**Automatic cotton candy vending machine**

**Who needs it and why**
- Operators of malls, cinemas and play centres want to sell fresh cotton candy with no staff on site.
- Watching it being made draws the customers, so the work must be visible.

**What it does**
- Takes payment, spins one cotton candy on a paper stick and hands it out.
- Candy up to 250 mm across and 0.1 kg, from about 25 g of ordinary sugar with 0.5 mm grain.
- Four sugars to choose from.
- One serving within 2 minutes; 200 servings between refills.
- The customer takes the candy with a pull of up to 20 N.

**Size and site**
- At most 1,500 wide, 1,050 deep and 2,100 mm high, over everything that stands out.
- At most 350 kg; staff can move it over a flat floor and park it.
- Indoors, 10 to 35 °C, 30 to 80 % humidity. No plumbing.

**Must fit**
- Paper sticks 10.03 x 300 mm.
- 230 V mains, 2,500 W at most, lead with an IEC C19 connector.
- Our coin acceptor (front plate 64 x 124 mm), note acceptor (notes to 82 x 160 mm), card reader and 21.5 inch touch computer.

**Safety and hygiene**
- No customer can reach hot or moving parts or the cash.
- Nothing powered presses on a customer's hand with more than 150 N.
- Opening a service door cuts drives and heat.
- The hot sugar parts are rinsed between servings and come off for washing with hand tools.
- IEC 60335-2-75.

**Volume and making**
- 1,200 machines a year.
- Our shop machines, forms and welds metal, paints and assembles. Suppliers offer castings, forgings, pressings, mouldings, extrusions, printed parts, glass, electronics and standard drives.

# The design

**What the brief turns into**

The candy sets the openings: 250 mm across, so every passage is over 300 mm. The stick sets the grip. The hardest demand is a hot head at 4,000 rpm in a cabinet that a child can reach into, so I separate a making chamber on the right from a handing-out bay on the left. A steel wall at x = -160 divides them.

**Choices weighed**

| Question | Taken | Rejected | Why it loses |
|---|---|---|---|
| Carrying the candy | Three parallel joints and a spinning socket | Two slides, a tilt joint and the same socket | Same axis count, but slides over 500 mm long lie open to sugar; a rotary joint needs one lip seal |
| Heating the head | Still induction coil, 3 mm below it | Heater in the head, fed by brushes | 1,200 W / 230 V = 5.2 A through brushes at 4,000 rpm, under a rinsed bowl |
| Feeding sugar | Blown up through the hollow spindle | Dropped from above | A spout would stand where the threads rise |
| Handing out | Inner door and hatch, opened in turn | One hatch | A hand could follow the 450 x 360 mm passage to the arm |

**Reaching from bowl to bay**

The shoulder is 568 mm from the bowl's axis. Links of 200 and 115 mm and 132 mm to the socket's mouth give 447 mm. The stick stands 260 mm out of the socket, so its tip reaches 707 mm.

To hand out, the arm points the stick through the wall. The inner door comes down with a 30 mm notch over the stick, and only then does the hatch rise. A switch at the hatch cuts the step signals to the arm and the inner door's drive until the hatch is shut. A second one, over the ceiling, carries the hatch motor's current, and only a magnet in the lowered inner door makes it.

**What each axis needs**

Estimated masses: 1.2 kg to the elbow, 0.7 kg to the wrist, 0.65 kg for the hand. Stretched level, the shoulder carries 9.81 x (1.2 x 0.2 + 0.7 x 0.315 + 0.65 x 0.36 + 0.1 x 0.6) = 7.4 N m.

| Axis | Needs | Has, rated | Drive |
|---|---|---|---|
| Shoulder | 7.4 N m | 10 N m | NEMA 23, 50:1, two 6804 |
| Elbow | 2.2 N m | 3.5 N m | NEMA 17, 50:1, two 6802 |
| Tilt | 0.6 N m | 3 N m | NEMA 17, 30:1, two 6802 |
| Spin | 0.1 N m reaches 400 rpm in 0.3 s | 0.1 N m | NEMA 14, direct |
| Spinner | air drag to be tested | 0.28 N m | 3,000 rpm motor, belt 28:21 |
| Hatch / inner door | 11 / 14 N weight | 36 N | worm motor, T5 belt |
| Stick pusher | 4 socket balls x 9 N = 36 N, to be tested | 60 N | Tr8 x 8 screw |
| Stick drum | 15 N of sticks at 40 mm = 0.6 N m | 1.5 N m | 12 rpm gear motor |
| Metering wheels | light; jamming to be tested | 0.7 N m | 35 rpm gear motors |

A 20 N pull toward the customer at the stick's tip acts about 0.5 m from the elbow's axis: 10 N m over bearings 13 mm apart is about 770 N each. Makers rate a 6802 at about 0.8 to 1.3 kN static, so the order must name one of the higher rating.

**Melting and lifting the sugar**

Each metering pocket holds 0.5 g; four pockets at 35 rpm give 70 g/min, so 25 g takes 21 s. Air at 2 l/s moves at 13 m/s in the flat pipe's 22 x 7 mm bore; whether the 6 kPa blower sustains that through hose and nozzle is to be tested.

The head is a 100 mm cup of magnetic stainless steel, about 0.6 kg. Heating it by 180 °C takes 50 kJ, or 42 s at 1,200 W before losses. Melt leaves through twelve slits 0.25 mm high, finer than the grain. Eight blades round the head's underside lift the threads. A jet rinses the head through its open mouth, and the bowl drains to the waste tank.

**One stick at a time**

About 250 sticks lie in a hopper above the ceiling. A drum with one flute drops a single stick into a groove sloping 35°, and the pusher drives it into the socket. A hopper beside the arm would take chamber width.

**Materials and processes at 1,200 a year**

| Pieces | Material | Process, and what it asks |
|---|---|---|
| Shell, doors, walls, shelves | steel DC01, mostly 2 mm | laser, fold or roll, weld, powder; outer edges broken 0.2 to 0.3 mm |
| Rails, posts, castor pads | steel S235 | saw or laser; pads tapped |
| Hatch, inner door, trims, sign | acrylic | laser; 20 mm pieces routed |
| Arm links and plates | aluminium 6061-T6, 8 mm | mill; through bores for broaching |
| Joint housings, shafts | 6061-T6, stainless 303 | turn; housing bores in one chucking |
| Arm covers, caps, can | ABS | injection mould; draft, 2 mm walls |
| Bowl, air guide; rim | stainless 304; DC01 | spin from 1 mm; 4 mm inside radii |
| Head; carrier, standpipe | stainless 430; 304 | turn; head PTFE-coated |
| Metering blocks, wheels | acetal | mill, turn |
| Stick drum | aluminium 6063-T6 | extrude; one constant section |
| Hopper and groove walls | stainless 304, 1.5 mm | laser, fold |
| Pusher, belt clamps | PA12 | nylon powder printing; no tool |

Bought: motors, gearboxes, bearings, castors, glass, payment units, touch computer, coil and driver, pumps, tanks, supplies and sensors.

**Cables and hoses**

The electrical plate sits behind the chamber. A 12 mm conduit leaves the arm's box and loops behind the elbow with spare length for the shoulder's 208° swing. Door harnesses hang in a free bow along the hinges, so they twist rather than stretch. Clear hoses carry sugar, mist, rinse water and waste.

**Building and servicing**

The cabinet is welded and coated, then put on castors. The spinner goes in from the rear on rubber buffers, and the bowl is lowered over the coil. Water, inner door, sugar feed, hopper, arm and electrics follow; doors, sign and rear panels come last. The left door opens first and frees the right. Both tanks lift out at the front. Three screws release the head and the standpipe under it.

**Check against the brief**

- Size: met, 1,345 x 914 x 1,888 mm of 1,500 x 1,050 x 2,100 mm, over hinges, window frame, awning screws, rear locks and sign.
- Mass: an estimated 310 kg empty. Water, sugar and sticks add 10 + 12 + 1.5 kg, which makes 334 kg of the 350 kg, too close for an estimate: to be weighed full.
- Moving and parking: braked castors; rolling force to be tested. By the usual rule of three carrying castors, each takes 111 kg of its 120 kg. On a bad floor two could briefly carry 167 kg each, over their rating, so castors rated above that must be fitted.
- Candy size: the open hatch clears 328 x 352 mm, the wall 450 x 360 mm. At most 250 mm of stick is left beyond the inner door, so a full-size ball may touch it: to be tested.
- Visible work: met; the front window clears 666 mm across the chamber, the side window 460 x 495 mm.
- Four sugars: met, with four bins and metering wheels.
- Serving time: about 90 s estimated, to be tested.
- 200 servings: met for sticks (250) and total sugar (14 litres, about 12 kg). One sugar alone lasts about 120 servings. Ten litres of water leaves 50 ml a serving for rinsing and mist, to be tested.
- 20 N pull: missed straight down, where at the stick's tip 20 x 0.47 = 9.4 N m plus about 2 N m of weight overruns the elbow's peak of 7 N m, and 20 x 0.38 = 7.6 N m the tilt's 5 N m. Toward the customer the joints' bearings hold if they have the higher rating, but the spin motor's 5 mm shaft may see up to 20 x 0.34 = 6.8 N m, about 550 MPa; that and the release from the socket are to be tested. With a fifth to spare, the elbow needs a drive with a peak of 1.2 x 11.4 = 14 N m and the tilt one of 1.2 x (7.6 + 0.6) = 10 N m, at a cost in weight on the shoulder. The socket must turn in two bearings of its own, driven through a flexible coupling, in a longer hand.
- Power: met; heater 1,200 W plus supplies of 350 and 150 W is 1,700 W of the 2,500 W, before the supplies' losses. The heater's driver accepts 230 V only.
- Fitted units, sticks and mains lead: met for the coin acceptor's 64 x 124 mm plate, notes (84 mm slot for 82 mm), sticks (10.3 mm socket for 10.03 mm) and lead (C20 inlet for C19). The units' bodies and screw holes must still be checked against their own drawings.
- Hatch force: met by calculation, 40 N drive limit plus 11 N weight = 51 N of the 150 N; impact to be tested.
- Reach to hazards: to be tested. Fingers fit the notch and the 20 mm link slot, but the arm is then disabled and the spinner is over 500 mm away. The hatch motor is fed through the inner door's switch: if only the controller kept the hatch shut while that door is up, one control fault would open a child's way to the head. A steel tunnel shuts off the cash.
- Service doors: met; either switch drops the contactor for drives and heat.
- Rinsing and washing: washing met; head, lid, blades and standpipe come off with hand tools. The standpipe, which leads the sugar into the head, is a separate piece held by the head's three screws, as in one piece with the carrier it could only be wiped in place. Rinsing to be tested.
- No plumbing: met, with a clean and a waste tank.
- Climate and IEC 60335-2-75, including stability: to be tested.

Two things can't stay: the arm has no brakes, so without power only gear friction and motor detent resist its weight; whether it sinks when stretched out is to be tested. Its shoulder and elbow motors need brakes that close without power, which add length and weight. The service doors have no stay; each needs one that holds it open, and its anchor points, clear of the hinge's harness and the units on the door, are still to be worked out. Still open: there is no stop button outside. The risk assessment must show whether one is needed, and the buyer is to be asked; that answer isn't in yet.

The model below doesn't have these yet: the stronger castors, the stronger elbow and tilt drives, the socket's own bearings and coupling, the brakes and the door stays. All must be in it, and the arm's reach, its loads and the room behind its motors worked out again, before its release.

design.py (build123d, millimetres) builds the pieces and their assembly, and ends with product, the parts list, where each made piece names the folder of its shop programs. Its other words: bodies: what moves as one, the first standing still; joins: how the copies of a body hold; joints: a tree, each at 0 in the pose drawn; stops: copies that meet at the end of a range; loops: pins that close a linkage; couples: gears, screws, belts and cables; cables: drawn only; order: each copy with the way it comes from, and how far; show: about six seconds of the product at work; along: threaded on before the wire is fixed; yearly: how many are made in a year; spec: the ratings, loads, sizes and flows of such a product; drives: what moves each axis; tools: tool points with their payload; unit: two parts of one bought reducer or screw. Part 1 of 6:

FILE: design.py
"""Automatic cotton candy vending machine: cabinet, four-axis arm, spinner, feeders, doors and electrics."""
import functools
import math

from build123d import *


# ---- Stock
SHEET, THIN, PANE, LEAF = 2, 1.5, 6, 1.2
CLEAR = {3: 3.4, 4: 4.5, 5: 5.5, 6: 6.6, 8: 9}  # clearance holes by thread
STUD_HOLE = 4  # for a self-clinching M4 stud, flush under the paint
NUT_HOLE = {3: 4.2, 4: 5.4, 6: 8.75}  # for a self-clinching nut, by thread
PRESSED = (STUD_HOLE, *NUT_HOLE.values())
RIVET_HOLE, RIVET_HEAD = 9, 1.5  # blind rivet nut M6
PORT_HOLE, LAMP_HOLE = 40, 12  # for grommets
SENSOR_HOLE, MAGNET = 12.2, (6, 3)  # for sensors and switches M12
EDGE_BREAK, SLOPE_BREAK = 0.3, 0.2  # on the cut edges of the outer sheets, which hands meet, and on the awning's sloping ones

# ---- Cabinet. Its pieces share one datum: the floor under the middle of the shell's front edge.
HALF_W, BOTTOM, TOP, DEPTH, CORNER = 660, 100, 1610, 720, 145
INNER_W = HALF_W - SHEET
WALL_X = -160  # chamber face of the partition
LINER_Y, CEILING_Z, SHELF_END = 540, 1150, 660
WELL_Z, DECK_Z, DECK_X = 470, 565, 250
BAY_Z, BAY_X, BAY_Y = 660, -620, 600
PAD_W, PAD_T, TUBE, TUBE_WALL = 90, 10, 40, 3
CASTOR_X, CASTOR_YS, CASTOR_PITCH, CASTOR_PLATE, CASTOR_TRAIL = 470, (60, 660), (60, 80), (85, 100, 3), 36  # EN 12532 plate
CASTOR_BOLTS = [(u * CASTOR_PITCH[0] / 2, y + v * CASTOR_PITCH[1] / 2) for y in CASTOR_YS for u in (-1, 1) for v in (-1, 1)]
RAIL_YS, RAIL_Z = (138, 442, 670), BOTTOM + SHEET + PAD_T
RAIL_TOP = RAIL_Z + TUBE
SIDE_WINDOW, SIDE_R = (70, 530, 605, 1100), 25  # y0, y1, z0, z1
SIDE_SCREWS = [(y, z) for y in (48, 552) for z in (640, 850, 1065)] + [(300, 583), (300, 1122)]
SIDE_VENT = (370, 345)
FAN_PITCH, FAN_BORE = 105, 114
FAN_HOLES = [(u * FAN_PITCH / 2, v * FAN_PITCH / 2) for u in (-1, 1) for v in (-1, 1)]
EXHAUST, DUCT_D, DUCT_R, DUCT_Z = (540, 440), 100, 80, 1270
PASSAGE = (45, 495, 765, 1130)  # opening from the chamber to the bay
LINK_SLOT = (314, 334, 665)
TRIM = (15, 25)
APRON_Z = 662
WALL_PORTS = [(690, 400), (690, 1300), (130, 365)]  # water, harness, drain
DRAIN = (110, 130)
REAR_OPENINGS = [(-600, -190, 215, 1500), (-130, 600, 215, 1500)]
REAR_LOCKS = [(x, 865) for x0, x1, z0, z1 in REAR_OPENINGS for x in (x0 - 10, x1 + 10)]
INLET, INLET_SCREWS = (100, 174), [(-21, 0), (21, 0)]
DOOR_SWITCHES = [(-215, 1000), (-147, 1300), (-380, 1138)]  # left door, right door, hatch
LAMP_Y, LAMP_PORTS = 60, (560, -290)
SILL = (165, 590, 540, 560, 12)
DECK_VENT = (18, 16, 28, (30, 6))  # slots along the deck's front edge, by which the chamber draws air: count, pitch, y, size
EMBLEM, EMBLEM_R, EMBLEM_LEAN = (365, 395), 128, 7
EMBLEM_BOARD = (162, 573, 240, 539)
EMBLEM_OPENING = (290, 505, 275, 515)  # behind the board, for its leads
TUBE_LEADS = [(EMBLEM_R - 3.5, 0)] + [(u * x, u * y) for u in (1, -1) for x, y in ((0, EMBLEM_R - 17.5), (0, 36), (-60, 48))]  # under the lit tubes
EMBLEM_SCREWS = [(x, z) for x in (171, 564) for z in (317, 530)] + [(EMBLEM[0], z) for z in (260, 530)]

# ---- Doors
SPLIT_X, DOOR_GAP = -185, 2
LEFT_Y, RIGHT_Y = -80, -45  # door fronts
HINGE_Z, HINGE_GAP, KNUCKLE = (260, 1450), 7, 5.6
HINGE_X, HINGE_Y, HINGE_PIN = HALF_W + 2, -KNUCKLE / 2, 3
WINDOW = [(-112, 1105), (-112, 583), (148, 583), (148, 232), (580, 232), (580, 1105)]
WINDOW_R, WINDOW_STEP_R, BORDER, LIGHT_T, GLASS = 65, 45, 13, 20, 5
GLASS_T, GASKET_T, TAPE_T = 4, 6, 1.5  # gasket and glazing tape are drawn free; screwed up, they and the glass fill the rebate
WINDOW_STUDS = [(x, 1125) for x in (-20, 235, 490)] + [(x, z) for x in (-132, 600) for z in (690, 1000)] + [(20, 563), (128, 400), (600, 380), (250, 212), (480, 212)]
SCREEN = (69, 547, 1245, 1515)  # round the 476 x 268 active area of a 21.5 inch panel
SCREEN_AT = ((SCREEN[0] + SCREEN[1]) / 2, (SCREEN[2] + SCREEN[3]) / 2)
SCREEN_STUDS = [(u * 200, v * 172) for u in (-1, 1) for v in (-1, 1)]
TOUCH_GLASS, SCREEN_BED = (510, 306, 3), 1  # it lies behind the door, on glazing tape
SPEAKER_AT = (-63, 1450)
SPEAKER_STUDS = [(u * 38, v * 38) for u in (-1, 1) for v in (-1, 1)]
READER_AT, READER_SCREWS = (-65, 1308), [(0, -35), (0, 35)]
HATCH = (-600, -270, 725, 1130)
COLUMN_X = (HATCH[0] + HATCH[1]) / 2
TUNNEL, TUNNEL_R, TUNNEL_L = (HATCH[0] - 4, HATCH[1] + 4, HATCH[2], HATCH[3] - 10), 12, 66
AWNING_Z, AWNING_W, AWNING_OUT, SCALLOPS = (1137, 1172, 1264), (412, 344), (93, 30), 9
AWNING_SLOPE = math.degrees(math.atan2(AWNING_OUT[0] - AWNING_OUT[1], AWNING_Z[2] - 4 - AWNING_Z[1]))
AWNING_SCREWS = [(u * 130, z) for u in (-1, 1) for z in (1160, 1240)]
FASCIA_SCREWS = ((-183, 0, 183), (-115, 115))
LAMP_PORT = (-190, 1155)
COIN_BOX, COIN_R, COIN_OUT = (-645, -245, 545, 690), 30, 72
COIN_BOX_SCREWS = [(x, z) for x in (-600, -285) for z in (570, 665)]
COIN_AT, COIN_SCREWS, COIN_CUT = (-365, 615), [(u * 24, v * 53) for u in (-1, 1) for v in (-1, 1)], (40, 102)
NOTE_AT, NOTE_BEZEL = (-535, 465), (94, 114)
NOTE_STUDS, STACKER = [(u * 60, v * 48) for u in (-1, 1) for v in (-1, 1)], (100, 250, 118)  # takes notes to 82 x 160
CASH_BOX, CASH_Z, CASH_STUDS, CASH_SLEEVE, CASH_LIFT = (130, 68, 110), 410, [(-400, 535), (-330, 535)], (6, 2), 12
LOCK_AT, LOCK_CAM, CAM_T = (-272, 490), 45, 4
CRANK_R, CRANK_ANGLE, CRANK_PIN = 22, 135, (6, 10)  # the cam also drives a bar up behind the frame's top rail
BAR_X, BAR_W, BAR_Y, BAR_TOP, BAR_GUIDE_Z = -250, 12, -6.2, 1603, 1562

# ---- Sign: lobes of the clouds as x, z, radius
SIGN_Y, CLOUD_T, SIGN_FOOT = 120, 5, TOP + 3
LEFT_CLOUD = [(-565, 1675, 60), (-380, 1745, 100), (-265, 1745, 105), (-235, 1695, 80)]
MIDDLE_CLOUD = [(-95, 1773, 115)]
RIGHT_CLOUD = [(150, 1715, 100), (160, 1756, 130), (300, 1765, 115), (440, 1725, 75), (530, 1675, 60)]
LETTER_BAR, LETTER_T, STAR = (-575, 519, 1675, 1782), 20, (-30, 1738, 50, 88)
SIGN_XS, SIGN_BOLT_Z = (-420, -140, 140, 420), 1635
SIGN_FEET = [(x, SIGN_Y + 35) for x in (-420, -200, 200, 420)]

# ---- Lifts of hatch and inner door, from the wall under the belt's middle
LIFT_TRAVEL, LIFT_ZS, LIFT_HIGH, LIFT_W, LIFT_T = 370, (1105, 1545), 30, 46, 3
LIFT_STUDS, IDLER_Z = [(-12, 39), (12, 39)], -28  # on the bracket, which carries the motor or, turned over, the idler
PULLEY_TEETH, BELT_PITCH, PULLEY_R, BELT_T = 20, 5, 15.5, 1.2
WORM_HOLES = [(u * 15, z) for u in (-1, 1) for z in (-35, 13)]
CHANNEL, CHANNEL_ZS, BUMPER = (10, 15, 410), (705, 1120), 10
PANE_EDGE, PANE_TOP = -43, 1150
CLAMP_Z, CLAMP_SCREWS, CLAMP_BACK = 1138, (-125, -68), 22
HATCH_PANE, INNER_PANE = (354, 715), (486, 755)  # width, lower edge
STICK_NOTCH = (30, 858)  # width, top
INNER_SWITCH, SWITCH_STUDS, SWITCH_WINDOW = (150, 1162), [(-19, 0), (19, 0)], 14  # on the partition, over the ceiling; the window lets the magnet's field through the steel
HATCH_LIFT = Pos(COLUMN_X + HATCH_PANE[0] / 2 - PANE_EDGE, LEFT_Y + SHEET, 0)
INNER_LIFT = Pos(WALL_X - SHEET, (PASSAGE[0] + PASSAGE[1] + INNER_PANE[0]) / 2 - PANE_EDGE, 0) * Rot(0, 0, 90)

# ---- Arm. A joint's z points to the front, from the back of the link that carries it.
SHOULDER_AT, PLATE_Y = (-118, 694), 338
UPPER_L, FORE_L, UPPER_W, FORE_W, LINK_T, LINK_GAP = 200, 115, 40, 38, 8, 2
POSE = (-57, 57, 16)  # each link against the one before
STEP = LINK_T + LINK_GAP
BOX_X, BOX_Z, BOX_SEAM = -63, 727, 672
PLATE_LOW, PLATE_SCREWS = 640, [(-30, -44), (-6, -44), (40, -14), (40, 18)]
LID_SCREWS, GLAND_AT = [(355, 680), (525, 680)], (515, 705)
LEDGE, LID_TOP_SCREWS = (13, 4), [(-153, 348), (-153, 533), (-76, 533)]
SILL_HOLE = (5, LID_TOP_SCREWS[0][1] - LINK_SLOT[1])  # lets the driver through to the screw under the sill
STOP_AT = (40, 62)  # stop screws, from the elbow and from the wrist
SHOULDER_STOP_R, SHOULDER_STOP_ANGLES, STOP_WASHER = 34, (195, -111), (6.4, 12, 1.6)
# body, bearing (bore, outside, width), seal, nose, collar, spigot, key and its angles, gearbox shaft, its key (width, length), screw, screw square, home sensor's length
BIG = dict(body=56, bearing=(20, 32, 7), seal=(26, 4), nose=32, collar=23, spigot=16, key=5, keys=(0, 180), shaft=12, feather=(4, 16), screw=4, square=33, sensor=18)
SMALL = dict(body=42, bearing=(15, 24, 5), seal=(21, 3), nose=25, collar=17.5, spigot=12, key=4, keys=(0,), shaft=8, feather=(3, 14), screw=3, square=24, sensor=13)
COLLAR_L, PILOT_L, KEY_L, FEATHER_END = 8, 2, 8, -4.5
TIGHT, SLIDING = 0.003, 0.005  # on the radius of a bearing's seats: k5 on the shaft, H7 in the housing
HOME_D, HOME_GAP, HOME_MARK = 5, 0.3, 4  # a sensor in the housing finds a hole in the shaft's collar
SET_SCREW_ANGLE = 90  # from the keyway: the collar's set screw lies opposite that hole and never passes the sensor
SHOULDER_DRIVE, ELBOW_DRIVE, TILT_DRIVE = (BIG, 62, 76, 50), (SMALL, 38, 50, 50), (SMALL, 38, 32, 30)  # gearbox, motor with encoder, ratio
COVER_W, COVER_R, COVER_WALL, COVER_ROOM, DRAFT = 54, 10, 2, 14, 1
MOTOR_BACK, COVER_PORTS, COVER_PORT_D = [(-13, 13), (13, -13)], [(-9.5, -9.5), (9.5, 9.5)], 16
CAP_D, CAP_H, END_WASHER = 36, 15, (20, 1.5)
WRIST_PLATE = (-25, 62, 60)  # from, to, width
CAN_D, CAN_X, CAN_Z, CAN_SLOT = 56, (-36, 58), 47, 22
SPIN_MOTOR, SPIN_PITCH, SPIN_FACE = (35, 48), 26, 50
FOOT_SCREWS = [(SPIN_FACE + LINK_T / 2, y) for y in (-5, 5)]
STICK_D, STICK_L, SOCKET_L, SOCKET_FLOOR, BUFFER_T, BALL_Z, BALLS = 10.03, 300, 80, 34, 6, 65, 4  # paper stick 10.03 x 300
SOCKET_OUT = [(5, 0), (5, 6), (6.5, 6), (6.5, 9.5), (15, 9.5), (15, 12.5), (11, 12.5), (11, 60), (15, 60), (15, SOCKET_L)]
SOCKET_IN = [(2.5, 0), (2.5, 24), (0, 24), (0, SOCKET_FLOOR), (5.15, SOCKET_FLOOR), (5.15, 70), (12, SOCKET_L)]
SHOULDER = Location(Plane((SHOULDER_AT[0], PLATE_Y, SHOULDER_AT[1]), (1, 0, 0), (0, -1, 0)))
UPPER = SHOULDER * Rot(0, 0, POSE[0])
ELBOW = UPPER * Pos(UPPER_L, 0, STEP)
FORE = ELBOW * Rot(0, 0, POSE[1])
WRIST = FORE * Pos(FORE_L, 0, STEP)
HAND = WRIST * Rot(0, 0, POSE[2])
SPIN = HAND * Location(Plane((SPIN_FACE, 0, CAN_Z), (0, 1, 0), (1, 0, 0)))
SOCKET = SPIN * Pos(0, 0, PILOT_L)
STICK_Y = PLATE_Y - 2 * STEP - CAN_Z

# ---- Spinner, about its upright axis
BOWL_AT, BOWL_R, BOWL_Z, RIM_R, RIM_Z, RIM_SCREW_R, INLET_R = (450, 290), 140, 470, 175, 600, 157, 50
SPINNER = Pos(*BOWL_AT, 0)
SPUN, RIM_SCREWS = 1, 6
MOUNT_H, MOUNTS = 20, [(x, y - BOWL_AT[1]) for x in (-140, 40) for y in RAIL_YS[:2]]
MOUNT_Z, MOUNT_STUD = RAIL_TOP + RIVET_HEAD, 18
CHASSIS_Z, CHASSIS_T, CHASSIS_X, CHASSIS_W, CHASSIS_FOOT = 400, 3, (-165, 55), 136, 29
SPINDLE_Z, SPINDLE_BEARING, FLANGE_R = 340, (15, 32, 9), 31
SHEAVE_Z, SHEAVES, BELT_SPAN, CORD = 409, (21, 28), 123, 5  # pitch radii of spindle and motor
GROOVE_Z, HUB_SCREW_Z = 14, 4.5
MOTOR_PITCH = 47.14  # NEMA 23 flange
MOTOR_HOLES = [(u * MOTOR_PITCH / 2, v * MOTOR_PITCH / 2) for u in (-1, 1) for v in (-1, 1)]
COIL, COIL_POST, PROBE_ANGLE, CHASSIS_EARTH = (42, 84, 17), 90, 240, (35, -80)  # an induction coil stands still under the head
HEAD_Z, HEAD_R, HEAD_H, COVER_SCREW_R = 516, 50, 22, 45
HEAD_FLOOR, HEAD_SCREW_R, SLITS, SLIT = 4, 14, 12, (12, 0.25)  # the slits are finer than the sugar's grain
CARRIER_L, CARRIER_SCREW_Z, STANDPIPE, NOZZLE_BUSH, BUSH_Z = 40, -32, (18, 20), (8.1, 12, 15), -7  # from the head's underside
SPINDLE_BORE, CIRCLIP, NOZZLE, INLET_L, INLET_T, INLET_SCREW_R = 10, (14.3, 1), (8, 0.5), 34, 10, 19  # sugar is blown up a tube that stands in the spindle
BLADES, BLADE_R, DAM = 8, (60, 80), (2, 18)
STUBS = [(125, 50), (125, -25), (66, 0)]  # radius and angle of mist inlet, outer and inner drain
JET_AT, JET, JET_R, JET_TOP, JET_DIP = (130, -55), (6, 1), 12, 580, 13

# ---- Sugar feed, from the shelf under the bins
RACK = Pos(-430, 0, CEILING_Z + SHEET)
BIN_YS, RACK_Y, RACK_FEET = (130, 280, 430, 580), (70, 650), (80, 205, 355, 505, 640)
PIPE, PIPE_Z, BLOCK, WHEEL_Z, WHEEL_D, DOSE_D = (25, 10), 19, (36, 60, 66), 28, 36, 12  # 2 litres of air a second run at 13 m/s in the pipe
PIPE_Y, BLOCK_Z, DOSE_GASKET = (95, 615), PIPE_Z + PIPE[1] + 1, (19, 1.5)  # the gasket is drawn free
BLOWER_AT, BLOWER_SCREWS, BLOWER_OUTLET = (-325, 170), [(-29, 29), (29, -29)], (-26, -50, 19)
BLOCK_SCREWS, GEAR_SCREWS = [(-23, 54), (23, 54)], [(-13.4, 0.75), (13.4, 0.75)]

# ---- Stick magazine, x along the sticks from their way through the ceiling
FEED_X, FEED_TILT = 228, 35
FEEDER = Pos(FEED_X, STICK_Y, CEILING_Z + SHEET)
CHUTE = FEEDER * Rot(0, -FEED_TILT, 0)
CHUTE_ENDS, CHUTE_YS, CHUTE_H, VEE, SCREW_Z, ROD_Y, HOME_Y = (70, 417), (-232, 90), 215, 30, -30, 26, -34
PUSHER_L, PUSHER_NOSE, FEED_FEET = 24, (9.4, 8), [(x, y) for x in (106, 400) for y in (-180, 65)]  # the nose is wider than the stick's bore
NOSE_GAP = PUSHER_NOSE[0] + 1
PUSHER_X = CHUTE_ENDS[0] + 6 + STICK_L + PUSHER_NOSE[1]
DRUM_AT, DRUM_R, DRUM_WALL, DRUM_HUB, DRUM_PIN, DRUM_MAGNET = (-42, 48), 40, 2, 20, (8, 24, 15), (0, 24)  # the pin: diameter, length, depth
FLUTE, DRUM_SCREW_R, DRUM_BORE = (12, 10.5, 3), 49, (6, 16)  # width, depth and flare: it takes one stick a turn, and is too narrow for a second to wedge at the lip
BUSH, WIPER = (8, 12, 8, 16, 2), (9.5, 20, 1.5)  # bore, outside, length, flange; the wiper holds the lowest stick back
NEMA17_HOLES = [(u * 15.5, v * 15.5) for u in (-1, 1) for v in (-1, 1)]
SHAPER_SCREWS, SHAPER_T, SHAPER_Y = [(195, 1130), (270, 1130)], 8, STICK_Y + 18
SENSORS = [(FEED_X - 40, STICK_Y), (560, 200)]  # stick sensor and humidity probe in the ceiling
CANDY_SENSOR = (-360, STICK_Y)

# ---- Water
TRAY = (-570, -175, 60, 700)
TRAY_Z = RAIL_TOP + SHEET
TANK, TANK_XS, TANK_Y, NECK_Y = (138, 480, 160), (-497, -357), 306, WALL_PORTS[2][0]  # clean and waste; each lifts over the tray's lip and out to the front
PUMP_AT, MISTER_AT, WATER_FEET = (-232, 280), (-232, 580), [(0, -70), (0, 70)]
VALVE_AT, VALVE_FEET = (-232, 430), [(-25, 0), (25, 0)]
TRAY_STUDS = [(x + u, y + v) for (x, y), feet in ((PUMP_AT, WATER_FEET), (MISTER_AT, WATER_FEET), (VALVE_AT, VALVE_FEET)) for u, v in feet]

# ---- Electrical plate, seen from the rear
PANEL_X, PANEL_Z, PANEL_OFF = (-95, 565), (760, 1130), 20
PANEL_STUDS = [(x, z) for x in (PANEL_X[0] - 14, PANEL_X[1] + 14) for z in (790, 1100)]
PANEL = Location(Plane((PANEL_X[1], LINER_Y + SHEET + PANEL_OFF, PANEL_Z[0]), (-1, 0, 0), (0, 1, 0)))
# length, width, height, and where each stands; an ear at each end takes one screw
MODULES = {"24 V supply": (215, 115, 30, [(135, 300)]), "12 V supply": (159, 97, 30, [(107, 180)]), "Mains filter": (60, 45, 32, [(60, 50)]),
           "Breaker": (80, 36, 70, [(180, 30)]), "Contactor": (80, 36, 66, [(180, 85)]), "Induction driver": (150, 80, 60, [(296, 177)]),
           "Terminal strip": (120, 22, 20, [(325, 30)]), "Spinner driver": (96, 60, 30, [(325, 100)]), "Fuse block": (90, 45, 35, [(455, 165), (455, 100)]),
           "Stepper driver": (100, 34, 75, [(592, 50 + 65 * k) for k in range(5)])}
EAR = 12
MODULE_SCREWS = [(x + u * (l / 2 + EAR / 2), y) for l, w, h, spots in MODULES.values() for x, y in spots for u in (-1, 1)]
BOARD, BOARD_AT, BOARD_T, STANDOFF = (190, 120), (425, 290), 1.6, 8
BOARD_HOLES = [(u * (BOARD[0] / 2 - 5), v * (BOARD[1] / 2 - 5)) for u in (-1, 1) for v in (-1, 1)] + [(-7, -42), (7, 42)]
STEPPERS = ("Shoulder", "Elbow", "Tilt", "Spin", "Pusher")
PLUGS = {"Logic supply": (-87, 34), "Serial": (-87, 16), "Cash": (-87, 0), "Sensors": (-87, -24), "Motor supply": (87, 4), "Homes": (87, 32), "Stop loop": (87, -20), "Spinner": (60, 52),
         "Hatch switch": (-69, -52), "Hatch": (-48, -52), "Inner door": (-22, -52), "Feeders": (17, -52), "Loads": (63, -52), **{axis: (-45 + 21 * k, 52) for k, axis in enumerate(STEPPERS)}}
EARTH_AT, CABINET_EARTH, DOOR_EARTHS = (440, 40), (60, 715), [(-638, 1300), (620, 1230)]

UP, DOWN, LEFT, RIGHT, FRONT, REAR = (0, 0, 1), (0, 0, -1), (-1, 0, 0), (1, 0, 0), (0, -1, 0), (0, 1, 0)
STANDING, HANGING = (Align.CENTER, Align.CENTER, Align.MIN), (Align.CENTER, Align.CENTER, Align.MAX)


# ---- Planes, places and sketches that many pieces use
def front(y):
    return Plane.XZ.offset(-y)


def side(x):
    return Plane.YZ.offset(x)


def level(z):
    return Plane.XY.offset(z)


def facing(point, way):
    """A place whose z points that way, with its y upright where it can be."""
    way = Vector(way)
    return Location(Plane(point, Vector(UP).cross(way) if abs(way.Z) < 0.99 else RIGHT, way))


def about(centre, spots):
    return [(centre[0] + u, centre[1] + v) for u, v in spots]


def polar(r, count, start=0):
    return [(r * math.cos(math.radians(start + 360 * k / count)), r * math.sin(math.radians(start + 360 * k / count))) for k in range(count)]


def square(pitch):
    return [(u * pitch / 2, v * pitch / 2) for u in (-1, 1) for v in (-1, 1)]


def span(u0, u1, v0, v1, r=0, grow=0):
    """A rectangle between its four sides."""
    w, h = u1 - u0 + 2 * grow, v1 - v0 + 2 * grow
    with BuildSketch() as s:
        with Locations(((u0 + u1) / 2, (v0 + v1) / 2)):
            RectangleRounded(w, h, r + grow) if r else Rectangle(w, h)
    return s.sketch


def centred(at, size):
    return span(at[0] - size[0] / 2, at[0] + size[0] / 2, at[1] - size[1] / 2, at[1] + size[1] / 2, 2)


def box_section(u0, u1, v0, v1, wall):
    return span(u0, u1, v0, v1, 2 * wall) - span(u0, u1, v0, v1, 2 * wall, -wall)


def dots(spots, d):
    with BuildSketch() as s:
        with Locations(*spots):
            Circle(d / 2)
    return s.sketch


def outline(points):
    """A polygon; a third number rounds that corner."""
    with BuildSketch() as s:
        turn = sum(a[0] * b[1] - a[1] * b[0] for a, b in zip(points, points[1:] + points[:1]))
        Polygon(*[p[:2] for p in (points if turn > 0 else points[::-1])], align=None)
        for x, y, r in (p for p in points if len(p) > 2):
            fillet(s.vertices().sort_by_distance((x, y, 0))[0], r)
    return s.sketch


def folded(points, t, r=None):
    """Section of a folded sheet. The points lie on one face, the metal to their left; r is the inside radius."""
    r, p = r or t, [Vector(*q) for q in points]
    ways = [(b - a).normalized() for a, b in zip(p, p[1:])]
    lefts = [Vector(-w.Y, w.X) for w in ways]
    near, far = [points[0]], [tuple(p[0] + lefts[0] * t)[:2]]
    for k in range(1, len(p) - 1):
        inward = ways[k - 1].cross(ways[k]).Z > 0
        mitre = p[k] + (lefts[k - 1] + lefts[k]) * (t / (1 + lefts[k - 1].dot(lefts[k])))
        near.append((*points[k], r + t * inward))
        far.append((mitre.X, mitre.Y, r + t * (not inward)))
    return outline([*near, points[-1], tuple(p[-1] + lefts[-1] * t)[:2], *far[::-1]])


def pad(sketch, plane, amount, mode=Mode.ADD):
    """Extrudes a sketch from a plane, in the part that is being built."""
    extrude(plane.location * sketch, amount=abs(amount), dir=plane.z_dir * math.copysign(1, amount), mode=mode)


def cut(sketch, plane, amount):
    pad(sketch, plane, amount, Mode.SUBTRACT)


def brushed(blank, t=SHEET, drawn=lambda edge: True):
    """A sheet piece with its cut edges broken on both faces. Holes for clinch fasteners stay square."""
    with BuildPart() as sheet:
        add(blank)
        normals = {}
        for face in sheet.faces():
            for edge in face.edges():
                normals.setdefault(edge, []).append(face.normal_at(edge @ 0.5))
        rims = [edge for edge, pair in normals.items() if abs(pair[0].dot(pair[-1])) < 0.5 and abs(edge.length - t) > 0.01 and drawn(edge)]
        chamfer([edge for edge in rims if not (edge.is_closed and round(2 * edge.radius, 2) in PRESSED)], EDGE_BREAK)
    return sheet.part


def spin(sketch, mode=Mode.ADD):
    """Revolves a sketch of radius and height about z."""
    revolve(Plane.XZ.location * sketch, Axis.Z, mode=mode)


def turned(outer, inner=()):
    """Half section of a turned piece from its outer and inner lines, both rising."""
    inner = list(inner) or [(0, outer[0][1]), (0, outer[-1][1])]
    return outline(list(outer) + inner[::-1])


def cabinet_outline(inset=0):
    return span(-HALF_W, HALF_W, BOTTOM, TOP, CORNER, -inset)


def window_outline(grow=0):
    ways = [(-1, 1), (-1, -1), (-1, -1), (-1, -1), (1, -1), (1, 1)]
    return outline([(x + u * grow, z + v * grow, WINDOW_STEP_R - grow if k == 2 else WINDOW_R + grow) for k, ((x, z), (u, v)) in enumerate(zip(WINDOW, ways))])


def rear_screws(k):
    x0, x1, z0, z1 = REAR_OPENINGS[k]
    return [(x, z) for x in (x0 + 40, x1 - 40) for z in (z0 - 10, z1 + 10)] + [(x, z) for x in (x0 - 10, x1 + 10) for z in (650, 1080)]


def lift_studs(middle):
    return [(middle + u, z) for u, v in LIFT_STUDS for z in (LIFT_ZS[1] + v, LIFT_ZS[0] + IDLER_Z - v)]


# ---- Cabinet
def shell_half(hand):
    """Half of the floor, one side and half of the roof, rolled from one strip."""
    points = [(0, BOTTOM), (hand * HALF_W, BOTTOM), (hand * HALF_W, TOP), (0, TOP)]
    with BuildPart() as shell:
        pad(folded(points[::hand], SHEET, CORNER - SHEET), front(0), -DEPTH)
        cut(dots(about((hand * CASTOR_X, 0), CASTOR_BOLTS), CLEAR[8]), level(BOTTOM), SHEET)
        cut(dots([p for p in SIGN_FEET if p[0] * hand > 0], NUT_HOLE[4]), level(TOP), -SHEET)
    return shell.part


def make_left_shell():
    return brushed(shell_half(-1))


def right_shell():
    with BuildPart() as shell:
        add(shell_half(1))
        cut(span(*SIDE_WINDOW, SIDE_R) + dots(SIDE_SCREWS, CLEAR[5]) + dots(about(SIDE_VENT, FAN_HOLES), STUD_HOLE), side(HALF_W), -SHEET)
        with BuildSketch(side(HALF_W)):  # vent
            with Locations(SIDE_VENT):
                with GridLocations(0, 18, 1, 6):
                    SlotOverall(80, 7)
        extrude(amount=-SHEET, mode=Mode.SUBTRACT)
    return shell.part


def make_right_shell():
    return brushed(right_shell())


def make_castor_pad():
    with BuildPart() as plate:
        pad(span(-PAD_W / 2, PAD_W / 2, 4, DEPTH - 4, 3) - dots(CASTOR_BOLTS, 8), level(0), PAD_T)
    return plate.part


def box_tube(w, h, wall, length):
    with BuildPart() as tube:
        pad(box_section(-w / 2, w / 2, -h / 2, h / 2, wall), level(0), length)
    return tube.part


def make_base_rail():
    with BuildPart() as rail:
        reach = CASTOR_X + PAD_W / 2
        pad(box_section(-TUBE / 2, TUBE / 2, 0, TUBE, TUBE_WALL), side(-reach), 2 * reach)
        cut(dots([(BOWL_AT[0] + x, 0) for x, y in MOUNTS[::2]], RIVET_HOLE), level(TUBE), -TUBE_WALL)
    return rail.part


def make_post():
    return box_tube(TUBE, TUBE, TUBE_WALL, TOP - BOTTOM - 2 * CORNER)


def make_partition():
    with BuildPart() as wall:
        with BuildSketch() as s:
            add(span(SHEET, DEPTH - SHEET, BOTTOM + SHEET, TOP - SHEET))
            add(span(*PASSAGE) + span(*LINK_SLOT, PASSAGE[2] + 1), mode=Mode.SUBTRACT)
            for y in RAIL_YS:
                add(span(y - TUBE / 2 - 1, y + TUBE / 2 + 1, BOTTOM, RAIL_TOP + 1), mode=Mode.SUBTRACT)
            add(dots(WALL_PORTS, PORT_HOLE) + dots(lift_studs(INNER_LIFT.position.Y), STUD_HOLE), mode=Mode.SUBTRACT)
            add(dots([INNER_SWITCH], SWITCH_WINDOW) + dots(about(INNER_SWITCH, SWITCH_STUDS), STUD_HOLE), mode=Mode.SUBTRACT)
        extrude(side(WALL_X).location * s.sketch_local, amount=SHEET, dir=LEFT)
    return wall.part


def make_deck():
    with BuildPart() as deck:
        pad(folded([(INNER_W, DECK_Z), (DECK_X, DECK_Z), (DECK_X, WELL_Z), (WALL_X, WELL_Z)], SHEET), front(SHEET), SHEET - LINER_Y)
        cut(dots([BOWL_AT], 2 * BOWL_R + 2) + dots(about(BOWL_AT, polar(RIM_SCREW_R, RIM_SCREWS)), NUT_HOLE[4]), level(DECK_Z), -SHEET)
        cut(dots([DRAIN], 20.2), level(WELL_Z), -SHEET)
        count, pitch, y, size = DECK_VENT
        with BuildSketch(level(DECK_Z)):
            with Locations((BOWL_AT[0], y)):
                with GridLocations(pitch, 0, count, 1):
                    SlotOverall(*size, rotation=90)
        extrude(amount=-SHEET, mode=Mode.SUBTRACT)
    return deck.part


def make_rear_liner():
    with BuildPart() as liner:
        low, high = WELL_Z - SHEET, DECK_Z - SHEET
        edge = outline([(WALL_X, low), (DECK_X + SHEET, low), (DECK_X + SHEET, high), (INNER_W, high), (INNER_W, CEILING_Z), (WALL_X, CEILING_Z)])
        pad(edge - dots([SHOULDER_AT], PORT_HOLE) - dots([*PANEL_STUDS, CABINET_EARTH], STUD_HOLE), front(LINER_Y), -SHEET)
    return liner.part


def shelf(x0, x1, z):
    """A shelf from the front frame back, with a stiffening flange."""
    with BuildPart() as plate:
        pad(folded([(SHEET, z), (SHELF_END, z), (SHELF_END, z + 12)], SHEET), side(x0), x1 - x0)
    return plate.part


def make_ceiling():
    with BuildPart() as ceiling:
        add(shelf(WALL_X, INNER_W, CEILING_Z))
        holes = span(FEED_X - 22, FEED_X + 18, STICK_Y - 8, STICK_Y + 8, 5) + dots([EXHAUST], FAN_BORE) + dots(SENSORS, SENSOR_HOLE)
        cut(holes + dots(about((FEED_X, STICK_Y), FEED_FEET) + about(EXHAUST, FAN_HOLES), CLEAR[4]) + dots([(LAMP_PORTS[0], LAMP_Y)], LAMP_HOLE), level(CEILING_Z), SHEET)
    return ceiling.part


SHELF_NUTS = [(RACK.position.X - 42, y) for y in RACK_FEET] + about(BLOWER_AT, BLOWER_SCREWS)


def make_sugar_shelf():
    with BuildPart() as plate:
        add(shelf(-INNER_W, WALL_X - SHEET, CEILING_Z))
        cut(span(WALL_X - 45, WALL_X, 18, BAY_Y - 8) + dots(SHELF_NUTS, NUT_HOLE[4]) + dots([(LAMP_PORTS[1], LAMP_Y)], LAMP_HOLE), level(CEILING_Z), SHEET)
        cut(dots([CANDY_SENSOR], SENSOR_HOLE), level(CEILING_Z), SHEET)
    return plate.part


def make_bay_floor():
    return shelf(-INNER_W, WALL_X - SHEET, BAY_Z - SHEET)


def make_bay_liner():
    with BuildPart() as liner:
        pad(folded([(BAY_X, SHEET), (BAY_X, BAY_Y), (WALL_X - SHEET, BAY_Y)], THIN), level(BAY_Z), CEILING_Z - BAY_Z)
    return liner.part


def make_front_frame():
    with BuildPart() as frame:
        with BuildSketch() as s:
            add(cabinet_outline(SHEET))
            for x0, x1 in ((-HALF_W, LOCK_AT[0] + LOCK_CAM - 8), (WALL_X + 25, HALF_W)):
                add(cabinet_outline(32) & span(x0, x1, CEILING_Z + 8, TOP), mode=Mode.SUBTRACT)
            add(cabinet_outline(32) & span(-HALF_W, LOCK_AT[0] + LOCK_CAM - 8, BOTTOM, BAY_Z - 10), mode=Mode.SUBTRACT)
            add(span(*TUNNEL, TUNNEL_R), mode=Mode.SUBTRACT)
            add(span(WALL_X + 25, HALF_W - 45, DECK_Z + 5, CEILING_Z - 20, 20), mode=Mode.SUBTRACT)
            add(dots(EMBLEM_SCREWS, NUT_HOLE[4]) + dots(DOOR_SWITCHES, SENSOR_HOLE) + span(*EMBLEM_OPENING, 20), mode=Mode.SUBTRACT)
        extrude(front(0).location * s.sketch_local, amount=SHEET, dir=REAR)
    return frame.part


def make_hatch_tunnel():
    """Bridges the depth of the left door, so that no hand gets from the hatch to the cash or the lift."""
    x0, x1, z0, z1 = TUNNEL
    with BuildPart() as tunnel:
        pad(folded([(COLUMN_X + 0.1, z1), (x1, z1), (x1, z0), (x0, z0), (x0, z1), (COLUMN_X - 0.1, z1)], THIN, TUNNEL_R), front(0), TUNNEL_L)
    return tunnel.part


def rear_frame():
    with BuildPart() as frame:
        pad(cabinet_outline(SHEET), front(DEPTH), SHEET)
        for k, opening in enumerate(REAR_OPENINGS):
            cut(span(*opening, 20) + dots(rear_screws(k), NUT_HOLE[4]), front(DEPTH), SHEET)
        cut(dots(REAR_LOCKS, NUT_HOLE[6]), front(DEPTH), SHEET)
        cut(centred(INLET, (32.5, 24.5)) + dots(about(INLET, INLET_SCREWS), NUT_HOLE[3]), front(DEPTH), SHEET)  # IEC 60320 C20 inlet
    return frame.part


def make_rear_frame():
    return brushed(rear_frame())


def rear_panel(k):
    x0, x1, z0, z1 = REAR_OPENINGS[k]
    with BuildPart() as panel:
        with BuildSketch() as s:
            add(span(x0 - 20, x1 + 20, z0 - 20, z1 + 20, 15) - dots(rear_screws(k), CLEAR[5]) - dots(REAR_LOCKS, CLEAR[6]))
            with Locations(((x0 + x1) / 2, z0 + 150), ((x0 + x1) / 2, z1 - 150)):
                with GridLocations(130, 20, 2 + 2 * k, 5):
                    SlotOverall(110, 6, mode=Mode.SUBTRACT)
            for v in range(-40, 41, 10):  # the exhaust duct's outlet
                with Locations((EXHAUST[0], DUCT_Z + v)):
                    SlotOverall(round(2 * math.sqrt((DUCT_D / 2 - 2) ** 2 - v ** 2)), 6, mode=Mode.SUBTRACT)
        extrude(front(DEPTH).location * s.sketch_local, amount=SHEET, dir=REAR)
    return panel.part


def make_narrow_rear_panel():
    return brushed(rear_panel(0))


def make_wide_rear_panel():
    return brushed(rear_panel(1))


def make_front_sill():
    return box_tube(*TRIM, THIN, LINK_SLOT[0] - PASSAGE[0] + TRIM[1])


def make_rear_sill():
    with BuildPart() as sill:
        add(box_tube(*TRIM, THIN, PASSAGE[1] + TRIM[1] - LINK_SLOT[1]))
        cut(dots([(0, SILL_HOLE[1])], SILL_HOLE[0]), front(TRIM[1] / 2), TRIM[1])
    return sill.part


def make_jamb():
    return box_tube(*TRIM, THIN, CEILING_Z - PASSAGE[2] - 1)


def make_apron():
    with BuildPart() as apron:
        pad(span(PASSAGE[0] - TRIM[1], LINK_SLOT[0], APRON_Z, PASSAGE[2] - TRIM[1], 2), side(WALL_X), 2 * SHEET)
    return apron.part


def make_deck_bar():
    return box_tube(SILL[4], SILL[3] - SILL[2], THIN, SILL[1] - SILL[0])


def make_deck_seal():
    with BuildPart() as seal:
        pad(span(-SILL[4], 0, SILL[3], SILL[3] + 10, 2), side(SILL[0]), SILL[1] - SILL[0])
    return seal.part


def make_pedestal():
    """Front and side of the arm's box; the shoulder drive lies in its notch."""
    with BuildPart() as box:
        pad(folded([(WALL_X, PLATE_Y), (BOX_X - SHEET, PLATE_Y), (BOX_X - SHEET, LINER_Y)], SHEET), level(WELL_Z), BOX_Z - SHEET - WELL_Z)
        cut(span(BOX_X - 3 * SHEET - 1, BOX_X, PLATE_Y, LINER_Y), level(BOX_SEAM + 18), 60)
        x, z = SHOULDER_AT
        cut(span(x - 30, x + 30, z - 30, BOX_Z + 9, 3) + dots(about(SHOULDER_AT, PLATE_SCREWS), NUT_HOLE[4]), front(PLATE_Y), -SHEET)
        cut(dots(LID_SCREWS, NUT_HOLE[4]), side(BOX_X - SHEET), -SHEET)
    return box.part


def make_arm_box_lid():
    with BuildPart() as lid:
        pad(folded([(BOX_X, BOX_SEAM), (BOX_X, BOX_Z), (WALL_X + 0.5, BOX_Z)], SHEET), front(PLATE_Y + 0.3), PLATE_Y + 0.8 - LINER_Y)
        cut(dots(LID_SCREWS, CLEAR[4]) + dots([GLAND_AT], 20.2), side(BOX_X), -SHEET)
        cut(dots(LID_TOP_SCREWS, CLEAR[4]), level(BOX_Z), -SHEET)
    return lid.part


def make_lid_ledge():
    (w, t), end = LEDGE, BOX_X - 3 * SHEET
    with BuildPart() as ledge:
        edge = outline([(WALL_X, PLATE_Y + 3), (WALL_X + w, PLATE_Y + 3, 2), (WALL_X + w, LINER_Y - w, 2), (end, LINER_Y - w, 2), (end, LINER_Y), (WALL_X, LINER_Y)])
        pad(edge - dots(LID_TOP_SCREWS, 4), level(BOX_Z - SHEET), -t)
    return ledge.part


def make_shaper_bracket():
    with BuildPart() as bracket:
        y = SHAPER_Y
        pad(folded([(y + 30, CEILING_Z), (y, CEILING_Z), (y, CEILING_Z - 32)], SHEET), side(SHAPER_SCREWS[0][0] - 12), 100)
        cut(dots(SHAPER_SCREWS, NUT_HOLE[4]), front(y), -SHEET)
    return bracket.part


def make_shaper():
    with BuildPart() as blade:
        edge = outline([(176, 1146, 4), (176, 1090, 10), (182, 1020, 16), (290, 1068, 20), (290, 1146, 4)])
        pad(edge - dots(SHAPER_SCREWS, CLEAR[4]), front(SHAPER_Y), SHAPER_T)
    return blade.part


def side_ring(inside, outside, x, t, hole=0):
    with BuildPart() as ring:
        pad(span(*SIDE_WINDOW, SIDE_R, outside) - span(*SIDE_WINDOW, SIDE_R, inside), side(x), t)
        if hole:
            cut(dots(SIDE_SCREWS, hole), side(x), t)
    return ring.part


def make_side_gasket():
    return side_ring(12.3, 32, HALF_W, GASKET_T, CLEAR[4])


def make_side_light_ring():
    return side_ring(0, 32, HALF_W + GLASS, 10, 4)


def make_side_frame():
    return side_ring(8, 32, HALF_W + GLASS + 10, 5)


def make_side_tape():
    return side_ring(1, 12, HALF_W + GLASS - GLASS_T - TAPE_T, TAPE_T)


def make_side_glass():
    with BuildPart() as glass:
        pad(span(*SIDE_WINDOW, SIDE_R, 12), side(HALF_W + GLASS), -GLASS_T)
    return glass.part


def make_emblem_board():
    with BuildPart() as board:
        lean = math.radians(EMBLEM_LEAN)
        leads = about(EMBLEM, [(x * math.cos(lean) - y * math.sin(lean), x * math.sin(lean) + y * math.cos(lean)) for x, y in TUBE_LEADS])
        pad(span(*EMBLEM_BOARD, 5) - dots(EMBLEM_SCREWS, 5) - dots(leads, 4), front(0), 3)
    return board.part


def make_lit_ring():
    with BuildPart() as tube:
        spin(span(EMBLEM_R - 7, EMBLEM_R, 0, 8, 2.5))
    return tube.part


def make_lit_arc():
    with BuildPart() as tube:
        spin(span(EMBLEM_R - 21, EMBLEM_R - 14, 0, 8, 2.5))
        split(bisect_by=Plane.XZ.offset(-55), keep=Keep.BOTTOM)
    return tube.part


def lit_bar(length):
    with BuildPart() as tube:
        pad(span(-3, 3, 0, 8, 2), side(-length / 2), length)
    return tube.part


# ---- Sign
def cloud(lobes, x0, x1, y, high=1730):
    with BuildPart() as plate:
        with BuildSketch() as s:
            add(span(x0, x1, SIGN_FOOT + 2, high))
            for x, z, r in lobes:
                add(dots([(x, z)], 2 * r))
            add(dots([(x, SIGN_BOLT_Z) for x in SIGN_XS], 5.5), mode=Mode.SUBTRACT)
        extrude(front(y).location * s.sketch_local, amount=CLOUD_T, dir=REAR)
    return plate.part


def make_left_cloud():
    return cloud(LEFT_CLOUD, LEFT_CLOUD[0][0] + 5, LEFT_CLOUD[-1][0] + 20, SIGN_Y)


def make_right_cloud():
    return cloud(RIGHT_CLOUD, RIGHT_CLOUD[0][0] - 45, RIGHT_CLOUD[-1][0] - 5, SIGN_Y)


def make_middle_cloud():
    return cloud(MIDDLE_CLOUD, SIGN_XS[0] - 30, SIGN_XS[-1] + 30, SIGN_Y + CLOUD_T, 1770)


def make_letter_bar():
    """The raised carrier of the name, with its star."""
    x, z, w, h = STAR
    with BuildPart() as bar:
        with BuildSketch() as s:
            add(span(*LETTER_BAR, 35))
            add(outline([(x - w - 25, z), (x, z - h, 4), (x + w + 25, z), (x, z + h, 4)]))
            fillet([v for v in s.vertices() if abs(v.X - x) < w and round(v.Y) in LETTER_BAR[2:]], 6)  # for the router's cutter
        pad(s.sketch_local, front(SIGN_Y), LETTER_T)
    return bar.part


def sign_bracket():
    y = SIGN_Y + 2 * CLOUD_T
    with BuildPart() as bracket:
        pad(folded([(y, TOP + 90), (y, TOP), (y + 45, TOP)], SHEET), side(SIGN_XS[0] - 25), SIGN_XS[-1] - SIGN_XS[0] + 50)
        cut(dots([(x, SIGN_BOLT_Z) for x in SIGN_XS], NUT_HOLE[4]), front(y), -SHEET)
        cut(dots(SIGN_FEET, 5), level(TOP), SHEET)
    return bracket.part


def make_sign_bracket():
    return brushed(sign_bracket())


# ---- Doors
def door_rim(hand, edge, face_y):
    points = [(edge, BOTTOM), (hand * HALF_W, BOTTOM), (hand * HALF_W, TOP), (edge, TOP)]
    with BuildPart() as rim:
        pad(folded(points[::hand], SHEET, CORNER - SHEET), front(face_y), face_y + DOOR_GAP)
        cut(span(-HINGE_GAP, 0, HINGE_Z[0] - 1, HINGE_Z[1] + 1), side(hand * HALF_W), -hand * SHEET)  # room for the knuckles
    return rim.part


def left_door_rim():
    return door_rim(-1, SPLIT_X, LEFT_Y)


def make_left_door_rim():
    return brushed(left_door_rim())


def right_door_rim():
    return door_rim(1, SPLIT_X + DOOR_GAP, RIGHT_Y)


def make_right_door_rim():
    return brushed(right_door_rim())


def left_door_face():
    with BuildPart() as face:
        pad(folded([(-INNER_W, LEFT_Y), (SPLIT_X, LEFT_Y), (SPLIT_X, -DOOR_GAP - SHEET)], SHEET), level(BOTTOM), TOP - BOTTOM)
        pad(cabinet_outline(SHEET), front(0), -LEFT_Y, Mode.INTERSECT)
        cut(span(*HATCH, 3) + centred(COIN_AT, COIN_CUT) + centred(NOTE_AT, [size + 1 for size in NOTE_BEZEL]), front(LEFT_Y), -SHEET)
        cut(dots(COIN_BOX_SCREWS, CLEAR[4]), front(LEFT_Y), -SHEET)
        cut(dots(about((COLUMN_X, 0), AWNING_SCREWS), CLEAR[3]) + dots(about((COLUMN_X, 0), [LAMP_PORT]), LAMP_HOLE + 0.2), front(LEFT_Y), -SHEET)
        cut(dots(CASH_STUDS + about(NOTE_AT, NOTE_STUDS) + lift_studs(HATCH_LIFT.position.X) + DOOR_EARTHS[:1], STUD_HOLE), front(LEFT_Y), -SHEET)
        cut(dots([LOCK_AT], 19.2) & centred(LOCK_AT, (30, 16.2)), front(LEFT_Y), -SHEET)  # 19 mm cam lock with two flats
    return face.part


def make_left_door_face():
    return brushed(left_door_face())


def right_door_face():
    """Its lip lies behind the left door, which so locks both."""
    x = SPLIT_X + DOOR_GAP
    with BuildPart() as face:
        pad(folded([(x - 20, -DOOR_GAP - SHEET), (x, -DOOR_GAP - SHEET), (x, RIGHT_Y), (INNER_W, RIGHT_Y)], SHEET), level(BOTTOM), TOP - BOTTOM)
        pad(cabinet_outline(SHEET), front(0), -RIGHT_Y, Mode.INTERSECT)
        for z0, z1 in ((BOTTOM, BOTTOM + 10), (TOP - 10, TOP)):
            cut(span(x - 21, x + SHEET + 1, z0, z1), front(0), 10)
        cut(window_outline() + span(*SCREEN, 2) + dots(about(READER_AT, READER_SCREWS), CLEAR[4]) + dots([READER_AT], 20), front(RIGHT_Y), -SHEET)
        cut(dots(WINDOW_STUDS + about(SCREEN_AT, SCREEN_STUDS) + about(SPEAKER_AT, SPEAKER_STUDS) + DOOR_EARTHS[1:], STUD_HOLE), front(RIGHT_Y), -SHEET)
        cut(dots([p for k in range(1, 6) for p in about(SPEAKER_AT, polar(8 * k, 7 * k))], 3.5), front(RIGHT_Y), -SHEET)
    return face.part


def make_right_door_face():
    return brushed(right_door_face())


def window_ring(inside, outside, y, t, studs=True):
    with BuildPart() as ring:
        pad(window_outline(outside) - window_outline(inside), front(y), -t)
        if studs:
            cut(dots(WINDOW_STUDS, 5.5), front(y), -t)
    return ring.part


LIGHT_Y = RIGHT_Y + SHEET
GLASS_Y = LIGHT_Y + LIGHT_T


def make_window_border():
    return window_ring(-BORDER, -0.6, LIGHT_Y - 5, 5, studs=False)


def make_light_frame():
    return window_ring(-BORDER, 32, LIGHT_Y, LIGHT_T)


def make_window_gasket():
    return window_ring(5.3, 32, GLASS_Y + GLASS - GASKET_T, GASKET_T)


def make_glass_clamp():
    return window_ring(-8, 32, GLASS_Y + GLASS, THIN)


def make_window_tape():
    return window_ring(-7, 5, GLASS_Y + GLASS_T, TAPE_T, False)


def make_window_glass():
    with BuildPart() as glass:
        pad(window_outline(5), front(GLASS_Y), -GLASS_T)
    return glass.part


def awning_front():
    (low, knee, top), (wide, narrow) = AWNING_Z, AWNING_W
    return [(wide / 2, low), (wide / 2, knee), (narrow / 2, top), (-narrow / 2, top), (-wide / 2, knee), (-wide / 2, low)]


def awning_hood():
    (low, knee, top), (far, near) = AWNING_Z, AWNING_OUT
    with BuildPart() as hood:
        pad(folded(awning_front(), LEAF), front(0), far)
        pad(outline([(0, low), (0, top), (-near, top), (-near, top - 4), (-far, knee), (-far, low)]), side(-300), 600, Mode.INTERSECT)
    return hood.part


def make_awning_hood():  # the edges that door and fascia cover are drawn square
    low, knee, top = AWNING_Z
    return brushed(awning_hood(), LEAF, lambda edge: edge.center().Z < low + 1 or edge.center().Z > top - 0.1 and edge.center().Y < -1)


def awning_back():
    with BuildPart() as back:
        with BuildSketch() as s:
            add(outline(awning_front()))
            offset(amount=-LEAF, kind=Kind.INTERSECTION)
            fillet(s.vertices(), 2)
        pad(s.sketch_local - dots(AWNING_SCREWS, NUT_HOLE[3]) - dots([LAMP_PORT], LAMP_HOLE + 5), front(0), SHEET)
    return back.part


def make_awning_back():
    return brushed(awning_back())


VALANCE = facing((0, -AWNING_OUT[0], AWNING_Z[1] - 18), FRONT)
SLOPE = facing((0, -AWNING_OUT[0], AWNING_Z[1]), FRONT) * Rot(-AWNING_SLOPE, 0, 0) * Pos(0, 88, 0)


def awning_bar(lower, upper, holes):
    with BuildPart() as bar:
        pad(outline([(-lower, -8), (lower, -8), (upper, 8), (-upper, 8)]) - dots([(x, 0) for x in holes], NUT_HOLE[3]), level(0), -SHEET)
    return bar.part


def make_valance_bar():
    return awning_bar(AWNING_W[0] / 2 - LEAF, AWNING_W[0] / 2 - LEAF, FASCIA_SCREWS[0])

def make_slope_bar():
    taper = (AWNING_W[0] - AWNING_W[1]) / 2 / (AWNING_Z[2] - AWNING_Z[1]) * math.cos(math.radians(AWNING_SLOPE))
    return awning_bar(AWNING_W[0] / 2 - 1.4 - 80 * taper, AWNING_W[0] / 2 - 1.4 - 96 * taper, FASCIA_SCREWS[1])


def awning_fascia():
    (low, knee, top), (far, near), pitch = AWNING_Z, AWNING_OUT, AWNING_W[0] / SCALLOPS
    with BuildPart() as fascia:
        pad(folded([(-far, low - 20), (-far, knee), (-near, top - 4)], LEAF), side(-300), 600)
        with BuildSketch() as s:
            add(outline([(x, max(z, low + 10)) for x, z in awning_front()]))
            add(dots([((k - SCALLOPS // 2) * pitch, low + 10) for k in range(SCALLOPS)], pitch - 0.8))
        pad(s.sketch_local, front(0), 100, Mode.INTERSECT)
        for plane, xs in zip((VALANCE, SLOPE), FASCIA_SCREWS):
            cut(dots([(x, 0) for x in xs], CLEAR[3]), Plane(plane), LEAF + 0.1)
    return fascia.part


def make_awning_fascia():  # the sloping edges' rear side is drawn square
    (low, knee, top), (far, near), lean, foot = AWNING_Z, AWNING_OUT, math.radians(AWNING_SLOPE), AWNING_Z[0] - 40
    blank = brushed(awning_fascia(), LEAF, lambda edge: edge.length > 20 and not knee < edge.center().Z < top - 10)
    y, z = -far - LEAF, knee + LEAF * math.tan(lean / 2)
    with BuildPart() as fascia:  # the awning's outer shape, with its two front corners broken, trims the blank
        pad(outline([(x, foot if height == low else height) for x, height in awning_front()]), front(0), 100)
        pad(outline([(0, foot), (0, top), (y + (top - z) * math.tan(lean), top), (y, z), (y, foot)]), side(-300), 600, Mode.INTERSECT)
        chamfer([edge for edge in fascia.edges() if edge.center().Y < -near and abs((edge % 0).Z) > 0.5], SLOPE_BREAK)
        add(blank, mode=Mode.INTERSECT)
    return fascia.part


def coin_box_rim():
    x0, x1, z0, z1 = COIN_BOX
    with BuildPart() as rim:
        mid = (x0 + x1) / 2
        pad(folded([(mid + 0.1, z0), (x1, z0), (x1, z1), (x0, z1), (x0, z0), (mid - 0.1, z0)], THIN, COIN_R - THIN), front(LEFT_Y), COIN_OUT)
    return rim.part


def make_coin_box_rim():
    return brushed(coin_box_rim(), THIN, lambda edge: abs(edge.length - COIN_OUT) > 0.01)  # the welded seam stays square


def coin_plate(y, t, inset, holes, d):
    with BuildPart() as plate:
        pad(span(*COIN_BOX, COIN_R, -inset) - centred(COIN_AT, COIN_CUT) - dots(holes, d), front(y), t)
    return plate.part


def make_coin_box_back():
    return coin_plate(LEFT_Y, SHEET, THIN, COIN_BOX_SCREWS, NUT_HOLE[4])


def make_coin_box_front():
    return coin_plate(LEFT_Y - COIN_OUT + 2 * SHEET, 2 * SHEET, THIN, about(COIN_AT, COIN_SCREWS), 4)


def make_coin_box_face():
    return coin_plate(LEFT_Y - COIN_OUT, 3, 9, about(COIN_AT, COIN_SCREWS), CLEAR[4])


def make_cash_box():
    w, d, h = CASH_BOX
    with BuildPart() as box:
        pad(folded([(-w / 2, h), (-w / 2, 0), (w / 2, 0), (w / 2, h)], THIN), front(THIN), -d)
    return box.part


def cash_plate(openings):
    with BuildPart() as plate:
        pad(span(-CASH_BOX[0] / 2, CASH_BOX[0] / 2, 0, CASH_STUDS[0][1] + 12 - CASH_Z, 2 * THIN) - openings, front(0), -THIN)
    return plate.part


def make_cash_box_back():
    """Hangs by two keyholes."""
    with BuildSketch() as keyholes:
        for x, z in about((-COIN_AT[0], -CASH_Z - 0.2), CASH_STUDS):
            with Locations((x, z - CASH_LIFT / 2)):
                SlotCenterToCenter(CASH_LIFT, CASH_SLEEVE[0] + 0.4, rotation=90)
            with Locations((x, z - CASH_LIFT)):
                Circle(6)
    return cash_plate(keyholes.sketch)


def make_cash_box_front():
    """The slot over the rim is the box's grip."""
    return cash_plate(span(-42, 42, CASH_BOX[2], CASH_BOX[2] + 20, 8))


CRANK = polar(CRANK_R, 1, CRANK_ANGLE)[0]
TONGUE_Y = SHEET + 0.5


def make_lock_cam():
    with BuildPart() as cam:
        pad(span(-9, LOCK_CAM, -9, 9, 3) + Rot(0, 0, CRANK_ANGLE) * span(-9, CRANK_R + 9, -9, 9, 8), level(0), -CAM_T)
        cut(span(-4.1, 4.1, -4.1, 4.1) + dots([CRANK], 5), level(0), -CAM_T)
    return cam.part
